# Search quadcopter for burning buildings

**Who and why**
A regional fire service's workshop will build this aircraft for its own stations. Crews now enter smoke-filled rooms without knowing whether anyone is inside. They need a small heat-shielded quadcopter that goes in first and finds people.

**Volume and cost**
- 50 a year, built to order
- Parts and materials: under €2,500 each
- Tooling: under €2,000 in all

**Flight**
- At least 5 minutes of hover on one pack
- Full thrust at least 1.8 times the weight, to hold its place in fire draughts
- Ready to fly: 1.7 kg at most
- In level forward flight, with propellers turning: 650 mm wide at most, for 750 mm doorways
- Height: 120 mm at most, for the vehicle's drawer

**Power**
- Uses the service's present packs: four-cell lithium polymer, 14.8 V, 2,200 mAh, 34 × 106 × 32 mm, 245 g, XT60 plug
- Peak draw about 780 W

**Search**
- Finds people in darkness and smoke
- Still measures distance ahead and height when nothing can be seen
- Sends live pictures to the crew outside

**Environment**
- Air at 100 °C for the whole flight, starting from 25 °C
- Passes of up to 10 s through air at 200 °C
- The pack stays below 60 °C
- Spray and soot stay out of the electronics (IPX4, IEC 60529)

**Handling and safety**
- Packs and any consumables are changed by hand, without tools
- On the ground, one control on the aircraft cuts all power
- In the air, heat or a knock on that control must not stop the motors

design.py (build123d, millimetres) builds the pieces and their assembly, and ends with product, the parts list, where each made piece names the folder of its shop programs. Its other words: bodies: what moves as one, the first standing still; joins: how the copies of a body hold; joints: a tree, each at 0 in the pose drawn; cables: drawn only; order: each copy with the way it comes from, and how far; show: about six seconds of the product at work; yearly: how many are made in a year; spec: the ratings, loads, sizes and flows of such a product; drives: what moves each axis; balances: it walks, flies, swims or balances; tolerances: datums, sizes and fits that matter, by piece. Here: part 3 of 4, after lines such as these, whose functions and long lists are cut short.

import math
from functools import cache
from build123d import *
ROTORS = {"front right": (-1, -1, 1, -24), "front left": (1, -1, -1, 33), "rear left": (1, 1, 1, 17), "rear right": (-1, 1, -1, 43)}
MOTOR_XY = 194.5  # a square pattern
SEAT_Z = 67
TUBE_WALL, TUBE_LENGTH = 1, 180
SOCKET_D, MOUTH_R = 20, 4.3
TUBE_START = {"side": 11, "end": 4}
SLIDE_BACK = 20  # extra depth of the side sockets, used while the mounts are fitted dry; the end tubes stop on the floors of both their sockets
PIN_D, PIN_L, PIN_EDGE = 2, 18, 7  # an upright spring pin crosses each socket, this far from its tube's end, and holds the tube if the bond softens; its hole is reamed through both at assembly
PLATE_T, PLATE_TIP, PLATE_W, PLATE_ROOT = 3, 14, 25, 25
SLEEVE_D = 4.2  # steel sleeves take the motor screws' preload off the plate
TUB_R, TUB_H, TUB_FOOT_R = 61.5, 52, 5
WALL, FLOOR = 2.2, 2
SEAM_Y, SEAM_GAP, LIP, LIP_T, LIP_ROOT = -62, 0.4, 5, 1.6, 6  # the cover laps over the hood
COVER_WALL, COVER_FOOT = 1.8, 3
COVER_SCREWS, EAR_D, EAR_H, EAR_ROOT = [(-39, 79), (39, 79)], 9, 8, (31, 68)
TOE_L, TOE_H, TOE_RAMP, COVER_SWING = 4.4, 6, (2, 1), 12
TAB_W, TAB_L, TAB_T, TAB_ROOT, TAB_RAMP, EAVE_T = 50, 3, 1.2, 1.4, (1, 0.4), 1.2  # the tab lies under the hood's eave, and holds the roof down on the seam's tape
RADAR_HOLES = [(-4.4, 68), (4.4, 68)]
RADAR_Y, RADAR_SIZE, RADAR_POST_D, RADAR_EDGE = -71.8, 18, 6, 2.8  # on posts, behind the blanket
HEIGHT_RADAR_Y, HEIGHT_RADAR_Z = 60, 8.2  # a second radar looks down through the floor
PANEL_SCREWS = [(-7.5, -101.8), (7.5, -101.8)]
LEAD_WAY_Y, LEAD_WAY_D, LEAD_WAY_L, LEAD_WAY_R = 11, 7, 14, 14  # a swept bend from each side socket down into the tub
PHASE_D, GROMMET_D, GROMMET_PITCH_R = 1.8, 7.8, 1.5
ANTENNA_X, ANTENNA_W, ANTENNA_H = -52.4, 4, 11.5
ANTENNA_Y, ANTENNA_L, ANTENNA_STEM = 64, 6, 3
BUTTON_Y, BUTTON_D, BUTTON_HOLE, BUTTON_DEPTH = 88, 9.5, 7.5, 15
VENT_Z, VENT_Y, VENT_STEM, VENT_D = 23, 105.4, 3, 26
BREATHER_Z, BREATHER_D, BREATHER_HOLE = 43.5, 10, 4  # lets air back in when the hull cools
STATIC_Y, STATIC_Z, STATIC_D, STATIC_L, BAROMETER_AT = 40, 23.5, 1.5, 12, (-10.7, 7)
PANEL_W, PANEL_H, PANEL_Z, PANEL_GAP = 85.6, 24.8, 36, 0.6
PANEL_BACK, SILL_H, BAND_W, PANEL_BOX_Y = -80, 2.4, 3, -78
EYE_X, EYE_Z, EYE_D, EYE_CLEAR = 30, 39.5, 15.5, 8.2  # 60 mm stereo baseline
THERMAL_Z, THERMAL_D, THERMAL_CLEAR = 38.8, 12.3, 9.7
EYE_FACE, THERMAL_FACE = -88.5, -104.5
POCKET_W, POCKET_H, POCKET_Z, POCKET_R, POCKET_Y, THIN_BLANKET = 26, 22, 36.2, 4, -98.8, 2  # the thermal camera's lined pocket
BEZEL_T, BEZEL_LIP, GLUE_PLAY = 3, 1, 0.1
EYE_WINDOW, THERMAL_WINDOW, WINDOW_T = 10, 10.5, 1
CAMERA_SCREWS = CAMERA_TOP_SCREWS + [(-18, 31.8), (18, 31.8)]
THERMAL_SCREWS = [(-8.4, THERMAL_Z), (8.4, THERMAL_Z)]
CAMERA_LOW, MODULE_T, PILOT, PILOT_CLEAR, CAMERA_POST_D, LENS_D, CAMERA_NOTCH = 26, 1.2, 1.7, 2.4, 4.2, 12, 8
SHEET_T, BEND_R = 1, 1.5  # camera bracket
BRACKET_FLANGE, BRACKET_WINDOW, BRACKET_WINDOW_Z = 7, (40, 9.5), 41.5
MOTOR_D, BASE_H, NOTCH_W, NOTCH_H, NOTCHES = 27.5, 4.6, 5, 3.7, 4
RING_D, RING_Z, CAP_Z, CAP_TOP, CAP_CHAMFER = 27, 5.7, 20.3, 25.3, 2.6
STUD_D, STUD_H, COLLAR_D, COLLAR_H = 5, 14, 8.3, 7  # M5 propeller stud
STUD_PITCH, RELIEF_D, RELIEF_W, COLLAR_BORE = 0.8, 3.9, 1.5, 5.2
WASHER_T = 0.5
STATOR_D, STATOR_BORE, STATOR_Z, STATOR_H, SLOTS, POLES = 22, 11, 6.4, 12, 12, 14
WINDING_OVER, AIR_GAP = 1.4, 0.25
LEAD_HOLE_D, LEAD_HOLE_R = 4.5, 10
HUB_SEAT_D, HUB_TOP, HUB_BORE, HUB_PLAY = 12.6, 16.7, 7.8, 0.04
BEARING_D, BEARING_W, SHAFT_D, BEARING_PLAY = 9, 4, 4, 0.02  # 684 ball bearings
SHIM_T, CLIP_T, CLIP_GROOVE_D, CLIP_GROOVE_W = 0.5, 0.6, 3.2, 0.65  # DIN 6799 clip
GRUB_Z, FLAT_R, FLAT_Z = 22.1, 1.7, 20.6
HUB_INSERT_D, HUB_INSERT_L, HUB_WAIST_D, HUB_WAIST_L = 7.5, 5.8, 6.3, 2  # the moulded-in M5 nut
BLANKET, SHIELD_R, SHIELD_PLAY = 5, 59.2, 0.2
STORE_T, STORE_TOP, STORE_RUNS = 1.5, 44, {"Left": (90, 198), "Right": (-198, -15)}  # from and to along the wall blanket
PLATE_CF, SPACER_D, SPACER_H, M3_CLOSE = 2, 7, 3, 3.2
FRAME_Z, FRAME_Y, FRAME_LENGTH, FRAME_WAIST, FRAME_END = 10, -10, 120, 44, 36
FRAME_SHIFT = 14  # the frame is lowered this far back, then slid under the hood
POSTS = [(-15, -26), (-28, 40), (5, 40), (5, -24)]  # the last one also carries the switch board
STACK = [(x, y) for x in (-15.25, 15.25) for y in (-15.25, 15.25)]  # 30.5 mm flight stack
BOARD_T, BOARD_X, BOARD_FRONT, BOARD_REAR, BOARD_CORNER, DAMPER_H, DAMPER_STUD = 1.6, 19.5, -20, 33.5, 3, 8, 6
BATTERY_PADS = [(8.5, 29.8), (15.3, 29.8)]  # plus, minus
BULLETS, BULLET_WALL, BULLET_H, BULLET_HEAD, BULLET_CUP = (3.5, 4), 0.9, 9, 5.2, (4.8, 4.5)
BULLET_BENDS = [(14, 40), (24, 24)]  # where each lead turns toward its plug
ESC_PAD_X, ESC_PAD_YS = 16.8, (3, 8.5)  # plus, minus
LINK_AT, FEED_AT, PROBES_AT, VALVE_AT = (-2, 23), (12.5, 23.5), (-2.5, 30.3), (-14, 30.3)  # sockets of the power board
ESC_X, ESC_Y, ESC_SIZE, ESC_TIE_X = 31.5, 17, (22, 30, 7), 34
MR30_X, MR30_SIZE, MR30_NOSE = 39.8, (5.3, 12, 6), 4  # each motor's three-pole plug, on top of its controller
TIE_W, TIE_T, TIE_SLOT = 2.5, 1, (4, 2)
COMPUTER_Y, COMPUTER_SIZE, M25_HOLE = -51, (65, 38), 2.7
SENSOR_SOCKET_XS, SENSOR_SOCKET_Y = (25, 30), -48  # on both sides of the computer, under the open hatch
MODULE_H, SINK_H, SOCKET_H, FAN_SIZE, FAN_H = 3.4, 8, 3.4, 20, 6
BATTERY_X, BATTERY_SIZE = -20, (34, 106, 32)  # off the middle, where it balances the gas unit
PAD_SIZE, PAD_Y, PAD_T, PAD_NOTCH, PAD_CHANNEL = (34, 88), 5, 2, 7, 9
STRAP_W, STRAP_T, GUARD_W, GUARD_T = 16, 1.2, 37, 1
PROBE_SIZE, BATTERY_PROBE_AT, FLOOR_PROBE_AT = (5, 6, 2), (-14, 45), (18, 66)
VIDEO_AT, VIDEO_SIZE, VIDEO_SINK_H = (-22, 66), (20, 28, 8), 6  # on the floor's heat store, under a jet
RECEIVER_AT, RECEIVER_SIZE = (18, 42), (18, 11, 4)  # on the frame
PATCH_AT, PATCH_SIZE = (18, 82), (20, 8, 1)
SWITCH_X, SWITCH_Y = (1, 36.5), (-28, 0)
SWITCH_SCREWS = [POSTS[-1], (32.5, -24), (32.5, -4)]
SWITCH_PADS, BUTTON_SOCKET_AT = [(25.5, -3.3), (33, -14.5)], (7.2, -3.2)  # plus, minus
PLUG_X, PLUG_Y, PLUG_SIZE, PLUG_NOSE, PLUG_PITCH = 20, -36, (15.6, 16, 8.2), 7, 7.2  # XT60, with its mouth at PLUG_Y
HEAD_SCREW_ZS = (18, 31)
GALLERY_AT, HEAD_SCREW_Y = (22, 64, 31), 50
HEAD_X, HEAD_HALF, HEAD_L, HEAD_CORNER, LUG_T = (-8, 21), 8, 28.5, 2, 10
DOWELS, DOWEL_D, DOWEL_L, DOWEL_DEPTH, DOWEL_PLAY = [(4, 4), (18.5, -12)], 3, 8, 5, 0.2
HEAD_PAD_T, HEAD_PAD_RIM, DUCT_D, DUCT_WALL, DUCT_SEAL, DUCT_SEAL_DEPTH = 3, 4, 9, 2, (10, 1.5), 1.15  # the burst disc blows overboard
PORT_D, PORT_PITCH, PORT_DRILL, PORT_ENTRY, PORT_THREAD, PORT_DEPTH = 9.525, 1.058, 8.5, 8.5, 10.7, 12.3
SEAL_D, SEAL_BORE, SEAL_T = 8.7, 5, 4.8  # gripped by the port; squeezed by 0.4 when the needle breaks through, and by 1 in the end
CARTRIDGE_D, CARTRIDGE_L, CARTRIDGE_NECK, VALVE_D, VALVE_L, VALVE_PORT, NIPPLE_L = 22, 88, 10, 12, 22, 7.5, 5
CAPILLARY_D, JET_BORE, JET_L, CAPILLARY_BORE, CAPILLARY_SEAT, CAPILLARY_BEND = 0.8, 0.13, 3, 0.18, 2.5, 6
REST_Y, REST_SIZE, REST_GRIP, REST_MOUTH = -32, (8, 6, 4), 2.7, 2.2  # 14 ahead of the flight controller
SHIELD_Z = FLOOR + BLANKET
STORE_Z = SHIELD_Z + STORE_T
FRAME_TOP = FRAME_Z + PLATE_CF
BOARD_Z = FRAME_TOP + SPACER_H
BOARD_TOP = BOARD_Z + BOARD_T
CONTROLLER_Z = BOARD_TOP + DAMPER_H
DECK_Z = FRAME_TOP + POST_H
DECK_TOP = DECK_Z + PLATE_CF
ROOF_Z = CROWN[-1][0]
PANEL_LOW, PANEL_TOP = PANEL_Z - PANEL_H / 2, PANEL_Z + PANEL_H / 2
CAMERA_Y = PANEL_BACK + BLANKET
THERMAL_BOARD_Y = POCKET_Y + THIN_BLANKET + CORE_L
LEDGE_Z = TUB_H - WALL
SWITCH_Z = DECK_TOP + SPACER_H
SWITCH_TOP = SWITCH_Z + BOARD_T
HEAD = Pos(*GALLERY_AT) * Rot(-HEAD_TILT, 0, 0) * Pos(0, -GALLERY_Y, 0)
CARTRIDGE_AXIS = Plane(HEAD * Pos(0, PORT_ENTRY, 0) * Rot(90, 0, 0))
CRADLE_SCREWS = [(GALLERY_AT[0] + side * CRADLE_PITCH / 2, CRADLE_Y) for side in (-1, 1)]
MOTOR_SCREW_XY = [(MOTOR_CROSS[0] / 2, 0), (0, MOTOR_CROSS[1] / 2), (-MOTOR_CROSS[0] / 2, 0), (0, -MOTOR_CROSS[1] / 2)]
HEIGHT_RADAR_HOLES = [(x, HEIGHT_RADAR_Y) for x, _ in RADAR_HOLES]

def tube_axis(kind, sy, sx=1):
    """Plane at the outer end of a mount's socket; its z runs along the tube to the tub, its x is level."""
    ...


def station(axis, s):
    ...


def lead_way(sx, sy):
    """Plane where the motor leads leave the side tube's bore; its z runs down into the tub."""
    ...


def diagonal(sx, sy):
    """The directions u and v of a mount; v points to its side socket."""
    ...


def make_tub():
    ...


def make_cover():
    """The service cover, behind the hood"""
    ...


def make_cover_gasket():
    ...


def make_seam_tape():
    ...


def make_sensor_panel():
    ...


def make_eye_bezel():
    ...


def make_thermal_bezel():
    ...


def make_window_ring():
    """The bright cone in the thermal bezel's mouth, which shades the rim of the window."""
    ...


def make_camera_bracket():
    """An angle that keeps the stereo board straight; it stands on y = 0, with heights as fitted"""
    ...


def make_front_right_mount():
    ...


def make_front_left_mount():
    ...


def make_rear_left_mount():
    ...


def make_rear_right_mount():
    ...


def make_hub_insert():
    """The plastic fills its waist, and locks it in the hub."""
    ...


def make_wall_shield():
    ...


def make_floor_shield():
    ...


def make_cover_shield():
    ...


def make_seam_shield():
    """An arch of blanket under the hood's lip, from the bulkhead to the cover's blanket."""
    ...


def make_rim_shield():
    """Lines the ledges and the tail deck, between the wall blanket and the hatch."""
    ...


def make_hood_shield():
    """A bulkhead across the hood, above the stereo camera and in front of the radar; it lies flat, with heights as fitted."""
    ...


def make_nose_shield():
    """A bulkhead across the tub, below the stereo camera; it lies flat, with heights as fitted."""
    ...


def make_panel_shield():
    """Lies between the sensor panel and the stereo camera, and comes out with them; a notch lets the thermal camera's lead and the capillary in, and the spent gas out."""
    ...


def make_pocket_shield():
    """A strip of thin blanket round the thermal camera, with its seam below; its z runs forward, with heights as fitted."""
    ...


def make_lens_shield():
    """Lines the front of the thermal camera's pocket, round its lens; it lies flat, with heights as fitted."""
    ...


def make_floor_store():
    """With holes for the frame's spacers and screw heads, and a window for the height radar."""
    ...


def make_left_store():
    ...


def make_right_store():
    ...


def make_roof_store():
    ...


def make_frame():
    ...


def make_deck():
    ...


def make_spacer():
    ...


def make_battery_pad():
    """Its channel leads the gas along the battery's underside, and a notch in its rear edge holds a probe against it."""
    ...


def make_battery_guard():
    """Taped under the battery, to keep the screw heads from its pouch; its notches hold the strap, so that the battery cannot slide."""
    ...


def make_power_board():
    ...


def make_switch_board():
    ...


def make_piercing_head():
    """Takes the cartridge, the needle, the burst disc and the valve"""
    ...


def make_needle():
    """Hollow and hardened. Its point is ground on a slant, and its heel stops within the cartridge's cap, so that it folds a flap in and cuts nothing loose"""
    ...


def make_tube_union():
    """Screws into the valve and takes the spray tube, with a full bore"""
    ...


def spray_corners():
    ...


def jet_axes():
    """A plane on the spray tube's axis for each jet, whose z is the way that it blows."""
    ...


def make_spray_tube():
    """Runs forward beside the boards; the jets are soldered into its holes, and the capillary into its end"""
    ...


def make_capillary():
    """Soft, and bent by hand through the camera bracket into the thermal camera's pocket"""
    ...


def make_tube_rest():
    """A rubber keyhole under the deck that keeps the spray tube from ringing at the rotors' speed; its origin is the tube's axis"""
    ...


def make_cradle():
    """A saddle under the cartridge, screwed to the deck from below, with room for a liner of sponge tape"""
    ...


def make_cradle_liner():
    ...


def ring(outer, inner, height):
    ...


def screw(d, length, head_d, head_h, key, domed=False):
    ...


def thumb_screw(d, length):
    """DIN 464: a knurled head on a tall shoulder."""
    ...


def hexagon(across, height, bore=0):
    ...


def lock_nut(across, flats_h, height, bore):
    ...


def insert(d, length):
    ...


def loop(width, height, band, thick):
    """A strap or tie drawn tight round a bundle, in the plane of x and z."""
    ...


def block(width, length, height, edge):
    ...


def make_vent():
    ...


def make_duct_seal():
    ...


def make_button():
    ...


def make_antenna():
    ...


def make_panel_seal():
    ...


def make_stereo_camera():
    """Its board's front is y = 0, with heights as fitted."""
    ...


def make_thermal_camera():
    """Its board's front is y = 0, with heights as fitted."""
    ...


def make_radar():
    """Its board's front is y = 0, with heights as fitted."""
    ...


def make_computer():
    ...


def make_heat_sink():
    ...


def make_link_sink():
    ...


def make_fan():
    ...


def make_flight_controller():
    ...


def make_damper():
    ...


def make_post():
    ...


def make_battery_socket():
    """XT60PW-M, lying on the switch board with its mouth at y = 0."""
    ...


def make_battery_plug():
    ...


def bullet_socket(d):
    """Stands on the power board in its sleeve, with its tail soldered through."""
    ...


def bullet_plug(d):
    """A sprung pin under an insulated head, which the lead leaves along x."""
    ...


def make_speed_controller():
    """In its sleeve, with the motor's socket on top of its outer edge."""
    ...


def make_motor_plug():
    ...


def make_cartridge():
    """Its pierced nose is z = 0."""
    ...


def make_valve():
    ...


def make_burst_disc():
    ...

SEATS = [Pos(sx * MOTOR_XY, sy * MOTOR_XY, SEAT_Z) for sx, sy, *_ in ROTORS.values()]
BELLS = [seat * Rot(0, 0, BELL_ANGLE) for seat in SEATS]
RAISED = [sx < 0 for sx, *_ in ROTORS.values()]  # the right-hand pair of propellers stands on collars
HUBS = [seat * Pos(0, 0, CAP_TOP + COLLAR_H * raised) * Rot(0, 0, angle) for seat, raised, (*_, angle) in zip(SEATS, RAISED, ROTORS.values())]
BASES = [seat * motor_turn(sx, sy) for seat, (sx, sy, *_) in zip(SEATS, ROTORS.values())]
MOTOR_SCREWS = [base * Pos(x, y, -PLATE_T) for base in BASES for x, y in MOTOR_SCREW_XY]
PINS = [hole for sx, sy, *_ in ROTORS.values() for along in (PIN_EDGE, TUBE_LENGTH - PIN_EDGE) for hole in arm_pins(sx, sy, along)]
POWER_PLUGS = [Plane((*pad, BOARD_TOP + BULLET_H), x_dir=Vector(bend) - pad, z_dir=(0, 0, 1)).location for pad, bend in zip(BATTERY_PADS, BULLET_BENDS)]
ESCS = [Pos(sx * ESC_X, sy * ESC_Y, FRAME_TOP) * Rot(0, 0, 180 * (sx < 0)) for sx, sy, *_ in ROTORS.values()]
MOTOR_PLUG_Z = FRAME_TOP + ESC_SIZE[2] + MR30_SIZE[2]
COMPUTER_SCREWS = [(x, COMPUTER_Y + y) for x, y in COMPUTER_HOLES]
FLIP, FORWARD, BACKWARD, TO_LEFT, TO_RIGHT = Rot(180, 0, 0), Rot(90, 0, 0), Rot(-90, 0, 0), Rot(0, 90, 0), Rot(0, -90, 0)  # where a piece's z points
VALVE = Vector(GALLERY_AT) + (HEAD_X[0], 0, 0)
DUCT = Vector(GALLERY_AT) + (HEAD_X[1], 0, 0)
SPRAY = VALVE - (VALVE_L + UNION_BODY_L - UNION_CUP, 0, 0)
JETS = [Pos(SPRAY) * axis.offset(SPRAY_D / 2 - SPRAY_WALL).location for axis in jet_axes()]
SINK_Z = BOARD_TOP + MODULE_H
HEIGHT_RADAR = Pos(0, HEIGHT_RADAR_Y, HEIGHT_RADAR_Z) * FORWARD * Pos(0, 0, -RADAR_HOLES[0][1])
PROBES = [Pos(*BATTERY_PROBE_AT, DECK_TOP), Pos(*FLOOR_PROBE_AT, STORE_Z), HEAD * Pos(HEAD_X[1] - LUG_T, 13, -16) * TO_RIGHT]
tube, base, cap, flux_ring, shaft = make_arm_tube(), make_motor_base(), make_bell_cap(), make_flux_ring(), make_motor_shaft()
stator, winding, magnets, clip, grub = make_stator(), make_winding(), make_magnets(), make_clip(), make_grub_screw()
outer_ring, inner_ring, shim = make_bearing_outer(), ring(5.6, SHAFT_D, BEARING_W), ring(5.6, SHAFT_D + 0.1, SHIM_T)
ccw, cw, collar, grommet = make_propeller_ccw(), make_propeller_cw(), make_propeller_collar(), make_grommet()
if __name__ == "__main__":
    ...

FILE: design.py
    eye_bezel, eye_window, spacer, damper, post = make_eye_bezel(), ring(EYE_WINDOW, 0, WINDOW_T), make_spacer(), make_damper(), make_post()
    esc, esc_tie, probe = make_speed_controller(), loop(ESC_SIZE[1], ESC_SIZE[2] + PLATE_CF, TIE_W, TIE_T), block(*PROBE_SIZE, 0.6)
    m3_insert, m2_insert, washer, m3_nut, m25_nut = insert(3, 4), insert(2, 3), ring(7, M3_CLOSE, WASHER_T), hexagon(5.5, 2.4, 3), lock_nut(5, 2, 2.75, 2.5)
    radar, motor_plug, sleeve, dowel, cover_screw = make_radar(), make_motor_plug(), ring(SLEEVE_D, M3_CLOSE, PLATE_T), ring(DOWEL_D, 0, DOWEL_L), thumb_screw(3, 12)
    m3x8, m3x25, m2x6, m2x4, tapping = screw(3, 8, 5.5, 3, 2.5), screw(3, 25, 5.5, 3, 2.5), screw(2, 6, 3.8, 2, 1.5), screw(2, 4, 3.8, 2, 1.5), screw(2.2, 6.5, 4.2, 1.8, 1.5, True)
    button_m3 = {length: screw(3, length, 5.7, 1.65, 2, True) for length in (6, 10)}
    button_m25, hub_insert, m3_lock_nut = screw(2.5, 10, 4.7, 1.3, 1.5, True), make_hub_insert(), lock_nut(5.5, 2.4, 4, 3)
    arm_pin, jet = ring(PIN_D + 0.04, PIN_D / 2, PIN_L), ring(CAPILLARY_D, JET_BORE, JET_L)
    assembly = Compound(children=[
        make_tub(),  # Tub-1
        make_cover(),  # Cover-1
        Pos(0, 0, TUB_H) * make_cover_gasket(),  # Cover gasket-1
        make_seam_tape(),  # Seam tape-1

        *[Pos(x, y, TUB_H) * m3_insert for x, y in COVER_SCREWS],  # Insert M3
        *[Pos(x, y, SHIELD_Z) * m3_insert for x, y in POSTS],  # Insert M3
        *[Pos(x, y, TUB_H + EAR_H) * cover_screw for x, y in COVER_SCREWS],  # Cover screw
        Pos(0, BUTTON_Y, TUB_H - WALL) * make_button(),  # Arming button-1
        Pos(0, BUTTON_Y, TUB_H) * hexagon(9, 2, 7),  # Button nut-1
        Pos(ANTENNA_X, ANTENNA_Y, TUB_H) * make_antenna(),  # Antenna-1
        Pos(0, VENT_Y, VENT_Z) * BACKWARD * make_vent(),  # Vent valve-1
        Pos(0, VENT_Y, BREATHER_Z) * BACKWARD * ring(BREATHER_D, 0, 0.4),  # Breather-1
        Pos(-TUB_R, STATIC_Y, STATIC_Z) * TO_LEFT * ring(STATIC_D, 1, STATIC_L),  # Static port-1
        Pos(0, 0, FLOOR) * make_floor_shield(),  # Floor shield-1
        make_wall_shield(),  # Wall shield-1
        make_cover_shield(),  # Cover shield-1
        Pos(0, PANEL_BOX_Y + BLANKET, 0) * FORWARD * make_hood_shield(),  # Hood shield-1
        Pos(0, PANEL_BOX_Y + BLANKET, 0) * FORWARD * make_nose_shield(),  # Nose shield-1
        Pos(0, CAMERA_Y, 0) * FORWARD * make_panel_shield(),  # Panel shield-1
        Pos(0, 0, LEDGE_Z - BLANKET) * make_rim_shield(),  # Rim shield-1
        make_seam_shield(),  # Seam shield-1
        Pos(0, PANEL_BACK, 0) * FORWARD * make_pocket_shield(),  # Pocket shield-1
        Pos(0, POCKET_Y + THIN_BLANKET, 0) * FORWARD * make_lens_shield(),  # Lens shield-1
        Pos(0, 0, SHIELD_Z) * make_floor_store(),  # Floor store-1
        make_left_store(),  # Left store-1
        make_right_store(),  # Right store-1
        Pos(0, 0, ROOF_Z - COVER_WALL - BLANKET - STORE_T) * make_roof_store(),  # Roof store-1

        make_sensor_panel(),  # Sensor panel-1
        Pos(0, PANEL_BACK, PANEL_Z) * FORWARD * make_panel_seal(),  # Panel seal-1
        *[Pos(x, EYE_FACE + BEZEL_T, EYE_Z) * FORWARD * eye_bezel for x in (-EYE_X, EYE_X)],  # Eye bezel
        *[Pos(x, EYE_FACE + BEZEL_LIP + WINDOW_T, EYE_Z) * FORWARD * eye_window for x in (-EYE_X, EYE_X)],  # Eye window
        Pos(0, THERMAL_FACE + BEZEL_T, THERMAL_Z) * FORWARD * make_thermal_bezel(),  # Thermal bezel-1
        Pos(0, THERMAL_FACE + BEZEL_LIP + WINDOW_T, THERMAL_Z) * FORWARD * ring(THERMAL_WINDOW, 0, WINDOW_T),  # Thermal window-1
        Pos(0, THERMAL_FACE + BEZEL_LIP, THERMAL_Z) * FORWARD * make_window_ring(),  # Window ring-1
        Pos(0, THERMAL_BOARD_Y, 0) * make_thermal_camera(),  # Thermal camera-1
        Pos(0, CAMERA_Y, 0) * make_stereo_camera(),  # Stereo camera-1
        Pos(0, CAMERA_Y + MODULE_T, 0) * make_camera_bracket(),  # Camera bracket-1
        *[Pos(x, THERMAL_BOARD_Y + MODULE_T, z) * BACKWARD * tapping for x, z in THERMAL_SCREWS],  # Camera screw
        *[Pos(x, CAMERA_Y + MODULE_T + SHEET_T, z) * BACKWARD * tapping for x, z in CAMERA_SCREWS],  # Camera screw
        *[Pos(x, y, PANEL_TOP + PANEL_GAP) * m2_insert for x, y in PANEL_SCREWS],  # Insert M2
        *[Pos(x, y, TUB_H) * m2x6 for x, y in PANEL_SCREWS],  # Panel screw
        Pos(0, RADAR_Y, 0) * radar,  # Radar-1
        *[Pos(x, RADAR_Y, z) * BACKWARD * m2_insert for x, z in RADAR_HOLES],  # Insert M2
        *[Pos(x, RADAR_Y + MODULE_T, z) * BACKWARD * m2x4 for x, z in RADAR_HOLES],  # Radar screw
        HEIGHT_RADAR * radar,  # Radar-2
        *[Pos(x, y, HEIGHT_RADAR_Z) * m2_insert for x, y in HEIGHT_RADAR_HOLES],  # Insert M2
        *[Pos(x, y, HEIGHT_RADAR_Z + MODULE_T) * m2x4 for x, y in HEIGHT_RADAR_HOLES],  # Radar screw

        *[tube_axis(kind, sy, sx).offset(s).location * tube for sx, sy, *_ in ROTORS.values() for kind, s in TUBE_START.items()],  # Arm tube
        *[hole.offset((SOCKET_D - PIN_L) / 2).location * arm_pin for hole in PINS],  # Arm pin
        *[lead_way(sx, sy).offset(LEAD_WAY_L).location * grommet for sx, sy, *_ in ROTORS.values()],  # Grommet
        SEATS[0] * make_front_right_mount(),  # Front right mount-1
        SEATS[1] * make_front_left_mount(),  # Front left mount-1
        SEATS[2] * make_rear_left_mount(),  # Rear left mount-1
        SEATS[3] * make_rear_right_mount(),  # Rear right mount-1
        *[place * base for place in BASES],  # Motor base
        *[seat * stator for seat in SEATS],  # Stator
        *[seat * winding for seat in SEATS],  # Winding
        *[seat * Pos(0, 0, z) * outer_ring for seat in SEATS for z in (0, HUB_TOP - BEARING_W)],  # Bearing outer ring
        *[seat * Pos(0, 0, z) * inner_ring for seat in SEATS for z in (0, HUB_TOP - BEARING_W)],  # Bearing inner ring
        *[place * sleeve for place in MOTOR_SCREWS],  # Screw sleeve
        *[place * FLIP * washer for place in MOTOR_SCREWS],  # Motor washer
        *[place * Pos(0, 0, -WASHER_T) * FLIP * washer for place in MOTOR_SCREWS],  # Spring washer
        *[place * Pos(0, 0, -2 * WASHER_T) * FLIP * m3x8 for place in MOTOR_SCREWS],  # Motor screw
        *[bell * cap for bell in BELLS[::2]],  # Bell cap CCW
        *[bell * cap for bell in BELLS[1::2]],  # Bell cap CW
        *[bell * flux_ring for bell in BELLS],  # Flux ring
        *[bell * magnets for bell in BELLS],  # Rotor magnets
        *[bell * shaft for bell in BELLS],  # Motor shaft
        *[bell * Pos(FLAT_R + 3, 0, GRUB_Z) * TO_LEFT * grub for bell in BELLS],  # Grub screw
        *[bell * Pos(0, 0, -SHIM_T) * shim for bell in BELLS],  # Shim
        *[bell * Pos(0, 0, -SHIM_T - CLIP_T) * clip for bell in BELLS],  # Shaft clip
        *[bell * Pos(0, 0, CAP_TOP) * collar for bell, raised in zip(BELLS, RAISED) if raised],  # Propeller collar
        *[hub * ccw for hub in HUBS[::2]],  # Propeller CCW
        *[hub * cw for hub in HUBS[1::2]],  # Propeller CW
        *[hub * hub_insert for hub in HUBS[::2]],  # Hub insert CCW
        *[hub * hub_insert for hub in HUBS[1::2]],  # Hub insert CW

        Pos(0, 0, FRAME_Z) * make_frame(),  # Hexagonal frame-1
        *[Pos(x, y, SHIELD_Z) * spacer for x, y in POSTS],  # Spacer
        *[Pos(x, y, FRAME_TOP) * spacer for x, y in STACK + COMPUTER_SCREWS],  # Spacer
        *[Pos(x, y, DECK_TOP) * spacer for x, y in SWITCH_SCREWS],  # Spacer
        *[Pos(x, y, FRAME_TOP) * post for x, y in POSTS],  # Standoff
        Pos(0, 0, BOARD_Z) * make_power_board(),  # Power board-1
        Pos(*BATTERY_PADS[0], BOARD_TOP) * bullet_socket(BULLETS[0]),  # Plus socket-1
        Pos(*BATTERY_PADS[1], BOARD_TOP) * bullet_socket(BULLETS[1]),  # Minus socket-1
        POWER_PLUGS[0] * bullet_plug(BULLETS[0]),  # Plus plug-1
        POWER_PLUGS[1] * bullet_plug(BULLETS[1]),  # Minus plug-1
        *[Pos(x, y, FRAME_Z) * FLIP * button_m3[10] for x, y in STACK],  # Stack screw
        *[Pos(x, y, BOARD_TOP) * damper for x, y in STACK],  # Damper
        Pos(0, 0, CONTROLLER_Z) * make_flight_controller(),  # Flight controller-1
        *[Pos(x, y, CONTROLLER_Z + BOARD_T) * m3_lock_nut for x, y in STACK],  # Stack nut
        Pos(0, COMPUTER_Y, BOARD_Z) * make_computer(),  # Computer-1
        Pos(0, COMPUTER_Y, SINK_Z) * make_heat_sink(),  # Heat sink-1
        Pos(0, COMPUTER_Y, SINK_Z + SINK_H - FAN_H) * make_fan(),  # Fan-1
        *[Pos(x, y, FRAME_Z) * FLIP * button_m25 for x, y in COMPUTER_SCREWS],  # Computer screw
        *[Pos(x, y, BOARD_TOP) * m25_nut for x, y in COMPUTER_SCREWS],  # Computer nut
        *[place * esc for place in ESCS],  # Speed controller
        *[Pos(sx * MR30_X, sy * ESC_Y, MOTOR_PLUG_Z) * motor_plug for sx, sy, *_ in ROTORS.values()],  # Motor plug
        *[Pos(sx * ESC_TIE_X, sy * ESC_Y, FRAME_Z) * Rot(0, 0, 90) * esc_tie for sx, sy, *_ in ROTORS.values()],  # Controller tie
        *[place * probe for place in PROBES],  # Temperature probe
        Pos(*VIDEO_AT, STORE_Z) * block(*VIDEO_SIZE, 0.3),  # Video link-1
        Pos(*VIDEO_AT, STORE_Z + VIDEO_SIZE[2]) * make_link_sink(),  # Link heat sink-1
        Pos(*RECEIVER_AT, FRAME_TOP) * block(*RECEIVER_SIZE, 0.6),  # Receiver-1
        Pos(*PATCH_AT, STORE_Z) * block(*PATCH_SIZE, 0.3),  # Receiver antenna-1

        Pos(0, 0, DECK_Z) * make_deck(),  # Deck-1
        *[Pos(x, y, DECK_TOP) * button_m3[6] for x, y in POSTS[:-1]],  # Deck screw
        make_cradle(),  # Cartridge cradle-1
        make_cradle_liner(),  # Cradle liner-1
        *[Pos(x, y, DECK_Z) * FLIP * tapping for x, y in CRADLE_SCREWS],  # Cradle screw
        Pos(SPRAY.X + spray_corners()[1].X, REST_Y, SPRAY.Z) * FORWARD * make_tube_rest(),  # Tube rest-1
        Pos(0, 0, SWITCH_Z) * make_switch_board(),  # Switch board-1
        *[Pos(x, y, SWITCH_TOP) * button_m3[10] for x, y in SWITCH_SCREWS],  # Switch board screw
        *[Pos(x, y, DECK_Z) * FLIP * m3_nut for x, y in SWITCH_SCREWS[1:]],  # Switch board nut
        Pos(PLUG_X, PLUG_Y, SWITCH_TOP) * make_battery_socket(),  # Battery socket-1
        Pos(PLUG_X, PLUG_Y, SWITCH_TOP) * make_battery_plug(),  # Battery plug-1
        Pos(0, 0, DECK_TOP) * make_battery_pad(),  # Battery pad-1
        Pos(BATTERY_X, 0, DECK_TOP + PAD_T) * make_battery_guard(),  # Battery guard-1
        Pos(BATTERY_X, 0, DECK_TOP + PAD_T + GUARD_T) * block(*BATTERY_SIZE, 1),  # Battery-1
        Pos(BATTERY_X, 0, DECK_Z) * loop(BATTERY_SIZE[0], PLATE_CF + PAD_T + GUARD_T + BATTERY_SIZE[2], STRAP_W, STRAP_T),  # Battery strap-1

        HEAD * make_piercing_head(),  # Piercing head-1
        *[HEAD * Pos(HEAD_X[1] - DOWEL_DEPTH, y, z) * TO_LEFT * dowel for y, z in DOWELS],  # Head dowel
        *[Pos(TUB_R, HEAD_SCREW_Y, z) * TO_LEFT * washer for z in HEAD_SCREW_ZS],  # Sealing washer
        *[Pos(TUB_R + WASHER_T, HEAD_SCREW_Y, z) * TO_LEFT * m3x25 for z in HEAD_SCREW_ZS],  # Head screw
        HEAD * Pos(0, PORT_DEPTH, 0) * FORWARD * make_needle(),  # Needle-1
        HEAD * Pos(0, PORT_DEPTH, 0) * FORWARD * ring(SEAL_D, SEAL_BORE, SEAL_T),  # Cartridge seal-1
        CARTRIDGE_AXIS.location * make_cartridge(),  # Gas cartridge-1
        Pos(DUCT) * TO_LEFT * make_burst_disc(),  # Burst disc-1
        Pos(DUCT + (DUCT_SEAL_DEPTH / 2, 0, 0)) * TO_LEFT * make_duct_seal(),  # Duct seal-1
        Pos(VALVE) * TO_RIGHT * make_valve(),  # Solenoid valve-1
        Pos(VALVE - (VALVE_L, 0, 0)) * TO_RIGHT * make_tube_union(),  # Tube union-1
        Pos(SPRAY) * make_spray_tube(),  # Spray tube-1
        *[place * jet for place in JETS],  # Jet
        make_capillary(),  # Capillary-1
    ])


# Harness

def course(corners, radius):
    """Points and directions along a run of straights and bends."""
    corners = [Vector(c) for c in corners]
    marks = [(corners[0], (corners[1] - corners[0]).normalized())]
    for a, b, c in zip(corners, corners[1:], corners[2:]):
        into, out = (b - a).normalized(), (c - b).normalized()
        half = math.radians(into.get_angle(out)) / 2
        reach, bulge = radius * math.tan(half), (out - into).normalized() * radius * (1 / math.cos(half) - 1)
        marks += [(b - into * reach, into), *[(b + bulge, (into + out).normalized())] * (half > 0.3), (b + out * reach, out)]
    marks.append((corners[-1], marks[-1][1]))
    return [mark for mark, after in zip(marks, marks[1:]) if (after[0] - mark[0]).length > 0.4] + marks[-1:]


def cable(d, colour, marks):
    return {"d": d, "finish": f"{colour} rubber", "through": [["airframe", [round(n, 2) for n in p], [round(n, 3) for n in way]] for p, way in marks]}


def lead(d, colour, *corners):
    return cable(d, colour, course(corners, 3.15 * d))


def motor_leads(sx, sy):
    """Three phases from the winding, down through the mount, along the side tube, flat past its two pins, and through the grommet; a loop of slack lets their plug be lifted out of the hatch."""
    (u, v), seat, up = diagonal(sx, sy), Vector(sx * MOTOR_XY, sy * MOTOR_XY, SEAT_Z), Vector(0, 0, 1)
    way, tube, plug_top = lead_way(sx, sy), tube_axis("side", sy, sx), MOTOR_PLUG_Z + MR30_SIZE[2]
    drop = station(way, LEAD_WAY_L + 5)
    slack = [(drop.X - sx * STORE_T, y, z) for y, z in ((drop.Y, FRAME_Z + STORE_T), (sy * 32, FRAME_Z + STORE_T), (sy * 32, plug_top + 7.5))]
    marks = course([seat + v * LEAD_HOLE_R + up * (STATOR_Z - WINDING_OVER), seat + v * (LEAD_HOLE_R + 0.2) - up * 5.8, seat - u * 11 + v * 13 - up * 5.7,
                    station(tube, 8), way.origin, drop, *slack, *[(sx * MR30_X, sy * ESC_Y, plug_top + rise) for rise in (7.5, 0)]], 7)
    through = [k for k, (_, heading) in enumerate(marks) if heading.dot(way.z_dir) > 0.999]  # the straight in the grommet, where the phases part
    strands = {"black": {}, "red": {}, "yellow": {}}
    for run in (range(through[0], -1, -1), range(through[0], len(marks))):
        aside = way.x_dir
        for k in run:
            point, heading = marks[k]
            aside = (aside - heading * aside.dot(heading)).normalized()
            spread = max(GROMMET_PITCH_R - 0.15 * min(abs(k - n) for n in through), 1.05)
            for n, strand in enumerate(strands.values()):
                strand[k] = (point + aside.rotate(Axis((0, 0, 0), heading), 120 * n) * spread, heading)
    # the phases stand one above the other, beside the pins
    inside = next(k for k, (point, _) in enumerate(marks) if tube.to_local_coords(point).Z > TUBE_START["side"] + PIN_EDGE)
    for k, after, along in ((inside - 1, 0.3, PIN_EDGE), (inside, -0.3, TUBE_LENGTH - PIN_EDGE)):
        for level, strand in enumerate(sorted(strands.values(), key=lambda strand: strand[k][0].Z), -1):
            strand[k + after] = (tube.from_local_coords((PIN_D / 2 + PHASE_D / 2 + 0.2, level * PHASE_D, TUBE_START["side"] + along)), tube.z_dir)
    return [cable(PHASE_D, colour, [strand[k] for k in sorted(strand)]) for colour, strand in strands.items()]


def harness():
    esc_top, port, lane, low_lane = FRAME_TOP + ESC_SIZE[2], CONTROLLER_Z + BOARD_T + SOCKET_H / 2, DECK_Z - 2.5, CONTROLLER_Z - 1.1
    computer_top, computer_rear, (near, far) = BOARD_TOP + SOCKET_H, COMPUTER_Y + 17, SENSOR_SOCKET_XS
    mouth, mouth_z, camera_back = BOARD_REAR - 0.8, BOARD_TOP + 2, CAMERA_Y + MODULE_T + 2.5
    battery_front, pole_z, trunk = -BATTERY_SIZE[1] / 2, SWITCH_TOP + PLUG_SIZE[2] / 2, BOARD_TOP + BULLET_H + BULLET_HEAD / 2
    cables = []
    # battery to its plug; the switch board's leads bow out to their plugs, red over black, so that these can be lifted clear of the power board's sockets
    runs = ([(*SWITCH_PADS[0], trunk), (34.5, 17, trunk), (34.5, BULLET_BENDS[0][1], trunk)], [(*SWITCH_PADS[1], esc_top + 4), (33.5, 16, esc_top + 4)])
    for colour, side, z, run, bend, plug in zip(("red", "black"), (-1, 1), (pole_z, pole_z + 10), runs, BULLET_BENDS, POWER_PLUGS):
        x, bow = PLUG_X + side * PLUG_PITCH / 2, battery_front - 11.5
        cables.append(lead(3.5, colour, (BATTERY_X + 8, battery_front, z), (BATTERY_X + 8, bow, z), (x, bow, pole_z), (x, PLUG_Y - PLUG_SIZE[1], pole_z)))
        cables.append(lead(3.5, colour, (*run[0][:2], SWITCH_Z + 0.4), *run, (*bend, trunk), (plug * Pos(BULLET_CUP[1], 0, BULLET_HEAD / 2)).position))
    # each speed controller: supply, throttle and the motor's phases
    for sx, sy, *_ in ROTORS.values():
        for colour, y in zip(("red", "black"), ESC_PAD_YS):
            pad, end = sx * ESC_PAD_X, sx * (ESC_PAD_X + 12.8)
            cables.append(lead(2, colour, (pad, sy * y, BOARD_TOP), (pad, sy * y, esc_top + 6.4), (end, sy * y, esc_top + 6.4), (end, sy * y, esc_top)))
        cables.append(lead(1.2, "white", (sx * 18, sy * 6, port), (sx * 22.3, sy * 6, port + 0.2), (sx * 22.3, sy * 16, port), (sx * 22.3, sy * 16, esc_top)))
        cables += motor_leads(sx, sy)
    # cameras and radar to the computer's side sockets; they lie aside while the frame goes in, and are plugged in from above
    for side in (-1, 1):
        x, socket = side * 12, (side * near, SENSOR_SOCKET_Y)
        cables.append(lead(1.5, "white", (x, camera_back, BRACKET_WINDOW_Z), (x, -65.5, BRACKET_WINDOW_Z), (x, -65.5, 31), (*socket, 31), (*socket, computer_top)))
    for side, start in ((-1, [(-2, THERMAL_BOARD_Y + MODULE_T, 44), (-2, -69, 44)]), (1, [(2, -69, RADAR_HOLES[0][1] + RADAR_EDGE - 16)])):
        socket = (side * far, SENSOR_SOCKET_Y)
        cables.append(lead(1.5, "grey", *start, (side * 2, -69, 33.5), (side * far, -69, 33.5), (*socket, 33.5), (*socket, computer_top)))
    # power board to the flight controller, computer and valve; computer to its fan
    cables.append(lead(1.6, "grey", (*LINK_AT, BOARD_TOP), (*LINK_AT, port), (LINK_AT[0], 17.9, port)))
    cables.append(lead(2, "red", (*FEED_AT, BOARD_TOP), (*FEED_AT, lane), (9.8, 16.5, lane), (9.8, computer_rear, lane), (9.8, computer_rear, computer_top)))
    cables.append(lead(1.5, "blue", (VALVE_AT[0], mouth, mouth_z), (VALVE_AT[0], 42, mouth_z), (-4, 52, mouth_z), (-4, VALVE.Y, mouth_z), (-4, VALVE.Y, VALVE.Z - VALVE_D / 2)))
    cables.append(lead(1, "red", (0, COMPUTER_Y + FAN_SIZE / 2, 25), (0, computer_rear, 25), (0, computer_rear, computer_top)))
    # probes to the power board; the battery's comes over the deck's rear edge in a loop
    battery, floor, head = (place.position for place in PROBES)
    first, second, third = (PROBES_AT[0] + 2.5 * k for k in (-1, 0, 1))
    cables.append(lead(1, "yellow", (first, mouth, mouth_z), (first, 37, mouth_z), (battery.X, 48, 27), (battery.X, 59.5, 27), (battery.X, 59.5, battery.Z + 1),
                       (battery.X, battery.Y + PROBE_SIZE[1] / 2, battery.Z + 1)))
    cables.append(lead(1, "yellow", (second, mouth, mouth_z), (second, 52, mouth_z), (floor.X, 56, floor.Z + 1), (floor.X, floor.Y - 3, floor.Z + 1)))
    cables.append(lead(1, "yellow", (third, mouth, mouth_z), (third, head.Y - 2, mouth_z), (20, head.Y, head.Z), (head.X - PROBE_SIZE[2], head.Y, head.Z)))
    # one plug on the switch board takes the arming button's pair and the flight controller's hold wire
    x, y, z = BUTTON_SOCKET_AT[0], SWITCH_Y[1] - 0.8, SWITCH_TOP + 2
    cables.append(lead(1.2, "green", (x + 0.6, y, z), (x + 0.6, 74, z), (x + 0.6, 74, 29), (2, BUTTON_Y, 29), (2, BUTTON_Y, LEDGE_Z - BUTTON_DEPTH)))
    cables.append(lead(1, "blue", (x - 1.25, y, z), (x - 1.25, 8, z), (1.5, 24.5, z), (1.5, 24.5, port), (1.5, 18, port)))
    # flight controller to the computer, receiver and height radar, and its barometer to the static port
    cables.append(lead(1.2, "white", (-3, -18, port), (-3, computer_rear, port), (-3, computer_rear, computer_top)))
    x, y = RECEIVER_AT[0] - 3, RECEIVER_AT[1] + 2
    for colour, step in (("red", 0.7), ("black", -0.7)):
        cables.append(lead(1, colour, *[(*corner, z + step) for *corner, z in ((3.8, 18, port), (3.8, 29, port), (3.8, 35.2, 22.5), (x, 35.2, 22.5), (x, y + step, 22.5))],
                           (x, y + step, FRAME_TOP + RECEIVER_SIZE[2])))
    radar_y, radar_top = HEIGHT_RADAR_Y + 11, HEIGHT_RADAR_Z + MODULE_T + 3
    cables.append(lead(1.2, "grey", (-7.5, 18, port), (-7.5, 21, port), (-7.5, 27, low_lane), (-7.5, 45, low_lane), (0, 57, 21), (0, radar_y, 21), (0, radar_y, radar_top)))
    x, y = BAROMETER_AT
    cables.append(lead(2, "white", (x, y + 2, port - 0.2), (x, 20, port - 0.2), (x, 26, STATIC_Z), (x, 35, STATIC_Z), (-36, 35, STATIC_Z), (-43, STATIC_Y, STATIC_Z),
                       (STATIC_L - TUB_R, STATIC_Y, STATIC_Z)))
    # computer to the video link; both radios to their antennas
    (video_x, video_y), video_z, coax_z = VIDEO_AT, STORE_Z + VIDEO_SIZE[2] - 2, FRAME_TOP + RECEIVER_SIZE[2] / 2
    cables.append(lead(1.5, "grey", (-9.5, computer_rear, computer_top), (-9.5, computer_rear, lane), (-9.5, 31, lane), (video_x + 3, 44, lane - 4), (video_x + 3, 44, video_z),
                       (video_x + 3, video_y - VIDEO_SIZE[1] / 2, video_z)))
    cables.append(lead(1.1, "black", (12, RECEIVER_AT[1] + RECEIVER_SIZE[1] / 2, coax_z), (12, 70, coax_z), (*PATCH_AT, coax_z), (*PATCH_AT, STORE_Z + PATCH_SIZE[2])))
    cables.append(lead(1.1, "black", (video_x - VIDEO_SIZE[0] / 2, 60, video_z), (-46, 60, video_z), (-46, 60, 41), (ANTENNA_X, ANTENNA_Y, 43), (ANTENNA_X, ANTENNA_Y, TUB_H - 4)))
    return cables


# Order of assembly

ABOVE, BELOW, FRONT, REAR, LEFT, RIGHT = (0, 0, 1), (0, 0, -1), (0, -1, 0), (0, 1, 0), (1, 0, 0), (-1, 0, 0)


def copies(name, first, last=None):
    return [f"{name}-{n}" for n in range(first, (last or first) + 1)]


def put(names, way=None, travel=20, **more):
    return {"put": [names] if isinstance(names, str) else names, **({"from": list(way), "travel": travel} if way else {}), **more}


def rotor_parts(k):
    """Names of the cap, the propeller and its insert of rotor k, counted from 1."""
    hand = "CCW" if k % 2 else "CW"
    return [f"{name} {hand}-{(k + 1) // 2}" for name in ("Bell cap", "Propeller", "Hub insert")]


def motor_parts(k):
    """All that comes as motor k."""
    return [rotor_parts(k)[0], *[f"Bearing {part} ring-{n}" for part in ("outer", "inner") for n in (2 * k - 1, 2 * k)],
            *[f"{name}-{k}" for name in ("Motor base", "Stator", "Winding", "Flux ring", "Rotor magnets", "Motor shaft", "Grub screw", "Shim", "Shaft clip")]]

def arm_steps(k, name):
    """The arm goes together dry: the side tube is pushed back into its deep socket while the mount goes onto the end tube, then drawn forward to its shoulder.
    With the four seats on a flat plate, each tube is drilled and reamed through the pin holes of its sockets and blown clean, and the pins are pressed in.
    Epoxy is injected at the ports and seals the pins' ends. A draw wire then pulls the motor's leads past the pins."""
    sx, sy, *_ = ROTORS[name]
    side, end, mount = tube_axis("side", sy, sx).z_dir, tube_axis("end", sy, sx).z_dir, f"{name.capitalize()} mount-1"
    side_tube, end_tube = copies("Arm tube", 2 * k - 1, 2 * k)
    return [
        put(side_tube, -side, 30), put(end_tube, -end, 40), put(mount, -end, 35, aside={side_tube: list(side * (SLIDE_BACK - 0.3))}),
        *[put(pin, -hole.z_dir, 25) for pin, hole in zip(copies("Arm pin", 4 * k - 3, 4 * k), PINS[4 * k - 4:])],
        put(copies("Screw sleeve", 4 * k - 3, 4 * k), ABOVE), put(motor_parts(k), ABOVE),
        *[put(copies(part, 4 * k - 3, 4 * k), BELOW) for part in ("Motor washer", "Spring washer", "Motor screw")],
        # the slit grommet is clipped over the leads and pushed home; their plug is soldered on above the hatch
        put(f"Grommet-{k}", path=[list(lead_way(sx, sy).z_dir * 8), [-sx * 30, 0, 0], [0, 0, 70]])]


def order():
    steps = [put("Tub-1"), put(copies("Insert M3", 1, 6), ABOVE, 60), put(copies("Insert M2", 3, 4), REAR, 45), put(copies("Insert M2", 5, 6), ABOVE, 60)]
    for k, name in enumerate(ROTORS, 1):
        steps += arm_steps(k, name)
    out_of_port = CARTRIDGE_AXIS.z_dir
    return steps + [
        put(["Vent valve-1", "Breather-1"], REAR), put("Arming button-1", path=[[0, 0, -12], [0, -40, 0], [0, 0, 70]]), put("Button nut-1", ABOVE), put("Antenna-1", ABOVE),
        # the blankets, the heat stores and the panel's seal are folded, pushed in and spread out again
        *[put(f"{name} shield-1", in_place="opened") for name in ("Floor", "Wall", "Nose", "Hood", "Rim", "Seam")], put("Panel seal-1", in_place="opened"),
        *[put(f"{name} store-1", in_place="opened") for name in ("Floor", *STORE_RUNS)], put("Static port-1", RIGHT),
        put("Radar-1", path=[[0, 50, 0], [0, 0, 50]]), put(copies("Radar screw", 1, 2), REAR, 45),
        put("Radar-2", path=[[0, 0, 5], [0, -20, 0], [0, 0, 80]]), put(copies("Radar screw", 3, 4), ABOVE, 80),
        {"group": "sensors", "steps": [
            put("Sensor panel-1"), put(copies("Insert M2", 1, 2), ABOVE),
            {"group": "right eye", "steps": [put("Eye bezel-1"), put("Eye window-1", REAR)]}, put("@right eye", FRONT),
            {"group": "left eye", "steps": [put("Eye bezel-2"), put("Eye window-2", REAR)]}, put("@left eye", FRONT),
            {"group": "thermal eye", "steps": [put("Thermal bezel-1"), put("Thermal window-1", REAR), put("Window ring-1", FRONT)]}, put("@thermal eye", FRONT),
            put("Lens shield-1", REAR, 30), put("Pocket shield-1", REAR, 30), put("Thermal camera-1", REAR, 30), put(copies("Camera screw", 1, 2), REAR, 30),
            put("Panel shield-1", REAR), put("Stereo camera-1", REAR), put("Camera bracket-1", REAR), put(copies("Camera screw", 3, 6), REAR)]},
        put("@sensors", FRONT, 50), put(copies("Panel screw", 1, 2), ABOVE, 40),
        {"group": "electronics", "steps": [
            put("Hexagonal frame-1"), put(copies("Spacer", 5, 12), ABOVE), put("Receiver-1", ABOVE),
            {"group": "power", "steps": [put("Power board-1"), put(["Plus socket-1", "Minus socket-1"], ABOVE)]}, put("@power", ABOVE), put(copies("Damper", 1, 4), ABOVE),
            put(copies("Stack screw", 1, 4), BELOW), put("Flight controller-1", ABOVE), put(copies("Stack nut", 1, 4), ABOVE),
            put("Computer-1", ABOVE), put(copies("Computer screw", 1, 4), BELOW), put(copies("Computer nut", 1, 4), ABOVE),
            put(["Heat sink-1", "Fan-1"], ABOVE), put(copies("Speed controller", 1, 4), ABOVE),
            *[put(tie, in_place="tied") for tie in copies("Controller tie", 1, 4)]]},
        put(copies("Spacer", 1, 4), ABOVE, 90), put(["Temperature probe-2", "Receiver antenna-1"], path=[[0, 0, 5], [0, -20, 0], [0, 0, 80]]),
        put("@electronics", path=[[0, 0, 3], [0, FRAME_SHIFT, 0], [0, 0, 80]]), put(copies("Motor plug", 1, 4), ABOVE, 50),
        {"group": "video", "steps": [put("Video link-1"), put("Link heat sink-1", ABOVE)]}, put("@video", path=[[0, 0, 14], [0, -14, 0], [0, 0, 70]]),
        {"group": "gas unit", "steps": [
            put("Piercing head-1"), put("Needle-1", out_of_port), put("Cartridge seal-1", out_of_port), put("Burst disc-1", LEFT), put(copies("Head dowel", 1, 2), LEFT),
            put("Solenoid valve-1", RIGHT),
            {"group": "nozzle", "steps": [put("Tube union-1"), put("Spray tube-1", RIGHT), *[put(f"Jet-{k}", axis.z_dir, 5) for k, axis in enumerate(jet_axes(), 1)]]},
            put("@nozzle", RIGHT), put("Temperature probe-3", RIGHT)]},
        put("Duct seal-1", path=[[-10, 0, 0], [0, -14, 0], [0, 0, 60]]), put("@gas unit", path=[[-5, 0, 0], [0, 0, 8], [0, -14, 0], [0, 0, 70]]),
        # the capillary, soldered in on the bench with the jets, lies curled until now
        put("Capillary-1", in_place="threaded"),
        put(copies("Sealing washer", 1, 2), LEFT), put(copies("Head screw", 1, 2), LEFT, 30), put(copies("Standoff", 1, 4), ABOVE, 90),
        {"group": "deck", "steps": [
            put("Deck-1"), put("Cartridge cradle-1", ABOVE), put(copies("Cradle screw", 1, 2), BELOW), put("Cradle liner-1", ABOVE), put("Tube rest-1", BELOW),
            put("Battery pad-1", ABOVE), put(copies("Spacer", 13, 15), ABOVE),
            {"group": "switch", "steps": [put("Switch board-1"), put("Battery socket-1", ABOVE)]}, put("@switch", ABOVE),
            put(copies("Switch board screw", 2, 3), ABOVE), put(copies("Switch board nut", 1, 2), BELOW)]},
        put("@deck", ABOVE, 60), put([*copies("Deck screw", 1, 3), "Switch board screw-1"], ABOVE, 60),
        # nothing is soldered in the hull: the deck's leads are plugged in from above, and its probe is taped on
        *[put(name, ABOVE, 60) for name in ("Minus plug-1", "Plus plug-1", "Temperature probe-1")],
        # battery and cartridge are changed by hand, each with a finger's room on both sides
        {"group": "battery", "steps": [put("Battery-1"), put("Battery guard-1", BELOW)]}, put("@battery", ABOVE, 50), put("Battery strap-1", in_place="threaded"),
        put("Battery plug-1", path=[[0, -8, 0], [0, 0, 12], [0, 10, 0], [0, 0, 40]]), put("Gas cartridge-1", path=[list(out_of_port * (PORT_ENTRY + 2)), [0, 0, 60]]),
        put("Seam tape-1", ABOVE, 35),
        {"group": "cover", "steps": [put("Cover-1"), put("Cover shield-1", BELOW, 35), put("Roof store-1", BELOW, 35), put("Cover gasket-1", BELOW)]},
        # with its tail raised, the cover's tab is pushed under the eave; the toes swing in as the tail comes down
        put("@cover", path=[list(Vector(0, TAB_L + 1).rotate(Axis.X, COVER_SWING)), [0, 0, 45]],
            turn={"at": [0, SEAM_Y + SEAM_GAP, ROOF_Z], "axis": [1, 0, 0], "angle": COVER_SWING}),
        put(copies("Cover screw", 1, 2), ABOVE, 40),
        put(copies("Propeller collar", 1, 2), ABOVE), *[put(rotor_parts(k)[1:], ABOVE) for k in range(1, 5)]]


def joins():
    # The inserts are knurled, and are melted into their holes
    pairs = [(name, "Tub-1", "press") for name in copies("Insert M3", 1, 6) + copies("Insert M2", 3, 6)]
    pairs += [(name, "Sensor panel-1", "press") for name in copies("Insert M2", 1, 2)]
    # Tubes and sleeves are bonded with a two-part epoxy rated to 230 C (3M DP760); each tube is also pinned at both ends, which holds it without the bond
    for k, name in enumerate(ROTORS, 1):
        mount = f"{name.capitalize()} mount-1"
        pairs += [(tube, socket, "glue") for tube in copies("Arm tube", 2 * k - 1, 2 * k) for socket in ("Tub-1", mount)]
        for n, pin in enumerate(copies("Arm pin", 4 * k - 3, 4 * k)):
            pairs += [(pin, mount if n < 2 else "Tub-1", "press"), (pin, f"Arm tube-{2 * k - 1 + n % 2}", "press")]
        pairs += [(sleeve, mount, "glue") for sleeve in copies("Screw sleeve", 4 * k - 3, 4 * k)]
        pairs += [(f"Grommet-{k}", "Tub-1", "press"), (f"Controller tie-{k}", f"Speed controller-{k}", "tie"), (f"Controller tie-{k}", "Hexagonal frame-1", "tie")]
    # Plugs are held by their sprung contacts, and pulled out by hand
    pairs += [("Battery plug-1", "Battery socket-1", "press"), *[(f"Motor plug-{k}", f"Speed controller-{k}", "press") for k in range(1, 5)]]
    pairs += [(f"{pole} plug-1", f"{pole} socket-1", "press") for pole in ("Plus", "Minus")]
    pairs += [(f"{pole} socket-1", "Power board-1", "solder") for pole in ("Plus", "Minus")]
    # Silver solder on the gas line
    pairs += [(name, "Spray tube-1", "solder") for name in ("Tube union-1", "Capillary-1", *copies("Jet", 1, len(JETS)))]
    # Adhesive tape, which peels off for service
    pairs += [(f"{name} shield-1", "Tub-1", "glue") for name in ("Floor", "Wall", "Nose", "Hood", "Rim", "Seam")]
    pairs += [(name, "Tub-1", "glue") for name in ("Seam tape-1", "Panel seal-1", "Breather-1")]
    pairs += [(f"{store} store-1", f"{shield} shield-1", "glue") for store, shield in (("Floor", "Floor"), ("Left", "Wall"), ("Right", "Wall"), ("Roof", "Cover"))]
    pairs += [(f"{name} shield-1", "Sensor panel-1", "glue") for name in ("Panel", "Pocket", "Lens")]
    pairs += [(name, "Floor store-1", "glue") for name in ("Video link-1", "Receiver antenna-1", "Temperature probe-2")]
    pairs += [("Cover shield-1", "Cover-1", "glue"), ("Battery pad-1", "Deck-1", "glue"), ("Cradle liner-1", "Cartridge cradle-1", "glue"), ("Heat sink-1", "Computer-1", "glue"),
              ("Battery guard-1", "Battery-1", "glue"), ("Receiver-1", "Hexagonal frame-1", "glue"), ("Link heat sink-1", "Video link-1", "glue"), ("Temperature probe-1", "Deck-1", "glue")]
    # Bedded in sealant or bonded
    pairs += [(name, "Sensor panel-1", "glue") for name in ("Eye bezel-1", "Eye bezel-2", "Thermal bezel-1")]
    return [list(pair) for pair in pairs + [
        ("Eye window-1", "Eye bezel-1", "glue"), ("Eye window-2", "Eye bezel-2", "glue"), ("Thermal window-1", "Thermal bezel-1", "glue"), ("Antenna-1", "Tub-1", "glue"),
        ("Window ring-1", "Thermal bezel-1", "glue"), ("Temperature probe-3", "Piercing head-1", "glue"),
        ("Cover gasket-1", "Cover-1", "glue"), ("Static port-1", "Tub-1", "glue"), ("Needle-1", "Piercing head-1", "glue"), ("Tube rest-1", "Deck-1", "glue"),
        *[(name, "Piercing head-1", "press") for name in ("Cartridge seal-1", "Head dowel-1", "Head dowel-2")],
        ("Vent valve-1", "Tub-1", "snap"), ("Battery socket-1", "Switch board-1", "solder"),
        ("Battery strap-1", "Battery-1", "tie"), ("Battery strap-1", "Deck-1", "tie")]]  # closed by its hooks and loops


def rotor_body(k):
    collar = [f"Propeller collar-{sum(RAISED[:k])}"] * RAISED[k - 1]
    return [*rotor_parts(k), *collar, *copies("Bearing inner ring", 2 * k - 1, 2 * k),
            *[f"{name}-{k}" for name in ("Flux ring", "Rotor magnets", "Motor shaft", "Grub screw", "Shim", "Shaft clip")]]


def thread(male, d, pitch, start, end):
    return {"male": male, "d": d, "pitch": pitch, "from": [0, 0, start], "to": [0, 0, end]}


def made(folder, material, finish, **more):
    return {"folder": folder, "material": material, "finish": finish, **more}


def bought(name, finish, grams, **more):
    return {"bought": name, "finish": finish, "grams": grams, **more}


RED, ANODISED_RED, BLUE, CARBON = "#e23a28 paint", "#d2404a anodised aluminium", "#4a52d8 plastic", "#2a2b2a plastic"
SHELL = "PA12"
LAMINATE = "phenolic laminate"
AEROGEL = "felt"
HEAT_STORE = "rubber EPDM"
SPONGE = "foam"
ALUMINIUM = "aluminium 6061-T6"
STUD = [thread(True, STUD_D, STUD_PITCH, CAP_TOP + RELIEF_W, CAP_TOP + STUD_H)]  # left-hand on the clockwise rotors
MOTOR = "outrunner motor 2212, 1100 rpm/V, 14.8 V 200 W, class H, balanced, sold in pairs with right- and left-hand M5 studs"
MOTOR_HOLES = [{**thread(False, 3, 0.5, 0, BASE_H), "from": [*p, 0], "to": [*p, BASE_H]} for p in MOTOR_SCREW_XY]
PROPELLER = "self-tightening propeller 8 x 4.5 inch, moulded in glass-filled PA66 round a brass M5 nut, balanced, "
NUT = [thread(False, STUD_D, STUD_PITCH, 0, HUB_INSERT_L)]
POLES_OF_SUPPLY = [("Plus", "#c0281e plastic"), ("Minus", "black plastic")]
COOLER = "aluminium heat sink 36 x 28 x 8 with thermal tape and a 20 mm fan, 5 V 0.4 W"

product = {
    "name": "Firefighting search quadcopter",
    "yearly": 50,
    "pieces": {
        "Tub": made("tub", SHELL, RED),
        "Cover": made("cover", SHELL, RED),
        "Sensor panel": made("sensor_panel", SHELL, RED),
        **{f"{name.capitalize()} mount": made(f"{name.replace(' ', '_')}_mount", SHELL, RED) for name in ROTORS},
        "Arm tube": made("arm_tube", LAMINATE, CARBON),
        "Propeller collar": made("propeller_collar", ALUMINIUM, ANODISED_RED),
        "Eye bezel": made("eye_bezel", ALUMINIUM, "#84816f anodised aluminium"),
        "Thermal bezel": made("thermal_bezel", ALUMINIUM, "black anodised aluminium"),
        "Window ring": made("window_ring", "brass C360", "brass"),
        "Camera bracket": made("camera_bracket", "aluminium 5052-H32", "aluminium"),
        "Cartridge cradle": made("cartridge_cradle", SHELL, "black plastic"),
        "Hexagonal frame": made("hexagonal_frame", LAMINATE, CARBON),
        "Deck": made("deck", LAMINATE, CARBON),
        "Spacer": made("spacer", "phenolic laminate", "#8a5a30 plastic"),
        "Power board": made("power_board", "FR4", "#1d5c34 plastic"),
        "Switch board": made("switch_board", "FR4", "#1d5c34 plastic"),
        **{f"{name} shield": made(f"{name.lower()}_shield", AEROGEL, "#e6e2d6 plastic") for name in ("Floor", "Wall", "Cover", "Hood", "Nose", "Panel", "Rim", "Seam", "Pocket", "Lens")},
        **{f"{name} store": made(f"{name.lower()}_store", HEAT_STORE, "#9aa0a6 rubber") for name in ("Floor", *STORE_RUNS, "Roof")},
        "Cover gasket": made("cover_gasket", SPONGE, "black rubber"),
        "Battery pad": made("battery_pad", "rubber EPDM", "black rubber"),
        "Battery guard": made("battery_guard", "PET", "white plastic"),
        "Piercing head": made("piercing_head", ALUMINIUM, "aluminium"),
        "Tube rest": made("tube_rest", "rubber EPDM", "black rubber"),
        "Needle": made("needle", "stainless steel 420", "stainless steel"),
        "Tube union": made("tube_union", "brass C360", "brass"),
        "Spray tube": made("spray_tube", "copper", "copper"),

        # The parts of one motor, 58 g in all
        "Motor base": bought(MOTOR, ANODISED_RED, 6.5, material=ALUMINIUM, threads=MOTOR_HOLES),
        "Stator": bought(MOTOR, "steel", 14),
        "Winding": bought(MOTOR, "copper", 11),
        **{f"Bell cap {hand}": bought(MOTOR, ANODISED_RED, 5.5, material=ALUMINIUM, threads=STUD) for hand in ("CCW", "CW")},
        "Flux ring": bought(MOTOR, "blackened steel", 8.5),
        "Rotor magnets": bought(MOTOR, "chrome", 8),
        "Motor shaft": bought(MOTOR, "stainless steel", 2.4),
        "Bearing outer ring": bought(MOTOR, "steel", 0.7),
        "Bearing inner ring": bought(MOTOR, "steel", 0.3),
        "Shim": bought(MOTOR, "brass", 0.05),
        "Shaft clip": bought(MOTOR, "blackened steel", 0.1),
        "Grub screw": bought(MOTOR, "blackened steel", 0.05),
        **{f"Propeller {hand}": bought(PROPELLER + sense, BLUE, 6.5, material="PA6-GF30") for hand, sense in (("CCW", "anticlockwise"), ("CW", "clockwise"))},
        "Hub insert CCW": bought(PROPELLER + "anticlockwise", "brass", 1.2, material="brass C360", threads=NUT),
        "Hub insert CW": bought(PROPELLER + "clockwise", "brass", 1.2, material="brass C360", threads=NUT),  # left-hand
        "Speed controller": bought("brushless speed controller 30 A, 14.8 V, with an MR30 motor socket and telemetry of temperature and current", "#5a2a86 plastic", 13),
        "Motor plug": bought("MR30 three-pole keyed connector, plug, 30 A", "#e8c020 plastic", 1.2),
        "Flight controller": bought("flight controller 36 x 36 with gyroscope, accelerometer and ported barometer, 5 V 1 W", "#20242c plastic", 8),
        "Computer": bought("compute module on a twin-camera carrier board 65 x 38, 5 V 6 W", "#1d6c3c plastic", 28),
        "Heat sink": bought(COOLER, "black paint", 9, material="aluminium 6063-T6"),
        "Fan": bought(COOLER, "black plastic", 2.5),
        "Stereo camera": bought("stereo camera module, twin IMX219, 60 mm baseline, 3.3 V 0.6 W", "black plastic", 14),
        "Thermal camera": bought("thermal camera core 160 x 120 on its interface board, with temperature telemetry, 3.3 V 0.2 W", "black plastic", 5),
        "Radar": bought("60 GHz radar module 18 x 18, 3.3 V 0.5 W", "#6c7a5c plastic", 3),
        "Video link": bought("5.8 GHz video and data link, 5 V 2 W", "#3a3d44 plastic", 10),
        "Link heat sink": bought("aluminium heat sink 20 x 28 x 6 with thermal tape", "black paint", 4.3, material="aluminium 6063-T6"),
        "Receiver": bought("2.4 GHz radio receiver, 5 V 0.3 W", "#1d3c6c plastic", 2),
        "Receiver antenna": bought("2.4 GHz adhesive patch antenna 20 x 8", "black plastic", 0.5),
        "Antenna": bought("5.8 GHz ceramic stub antenna", "#dcd8d6 plastic", 1),
        "Temperature probe": bought("NTC thermistor probe 10 k", "black plastic", 0.3),
        "Arming button": bought("sealed stainless latching push button M7, IP67, rated to 125 C, 24 V 0.5 A", "stainless steel", 4, threads=[thread(True, 7, 0.75, 0, 5.5)]),
        "Button nut": bought("panel nut M7 x 0.75", "chrome", 0.6, threads=[thread(False, 7, 0.75, 0, 2)]),
        "Battery": bought("lithium polymer battery pack 4S 14.8 V 2200 mAh 35 C, with protection and thermistor", "#27457c plastic", 245),
        "Battery plug": bought("XT60 connector, female plug, 60 A", "#e8c020 plastic", 4),
        "Battery socket": bought("XT60PW connector, male socket for a circuit board, 60 A", "#e8c020 plastic", 4),
        **{f"{pole} socket": bought(f"{d} mm gold bullet connector, sleeved socket for a circuit board, 60 A", colour, 1) for (pole, colour), d in zip(POLES_OF_SUPPLY, BULLETS)},
        **{f"{pole} plug": bought(f"{d} mm gold bullet connector, insulated right-angle plug, 60 A", colour, 1.5) for (pole, colour), d in zip(POLES_OF_SUPPLY, BULLETS)},
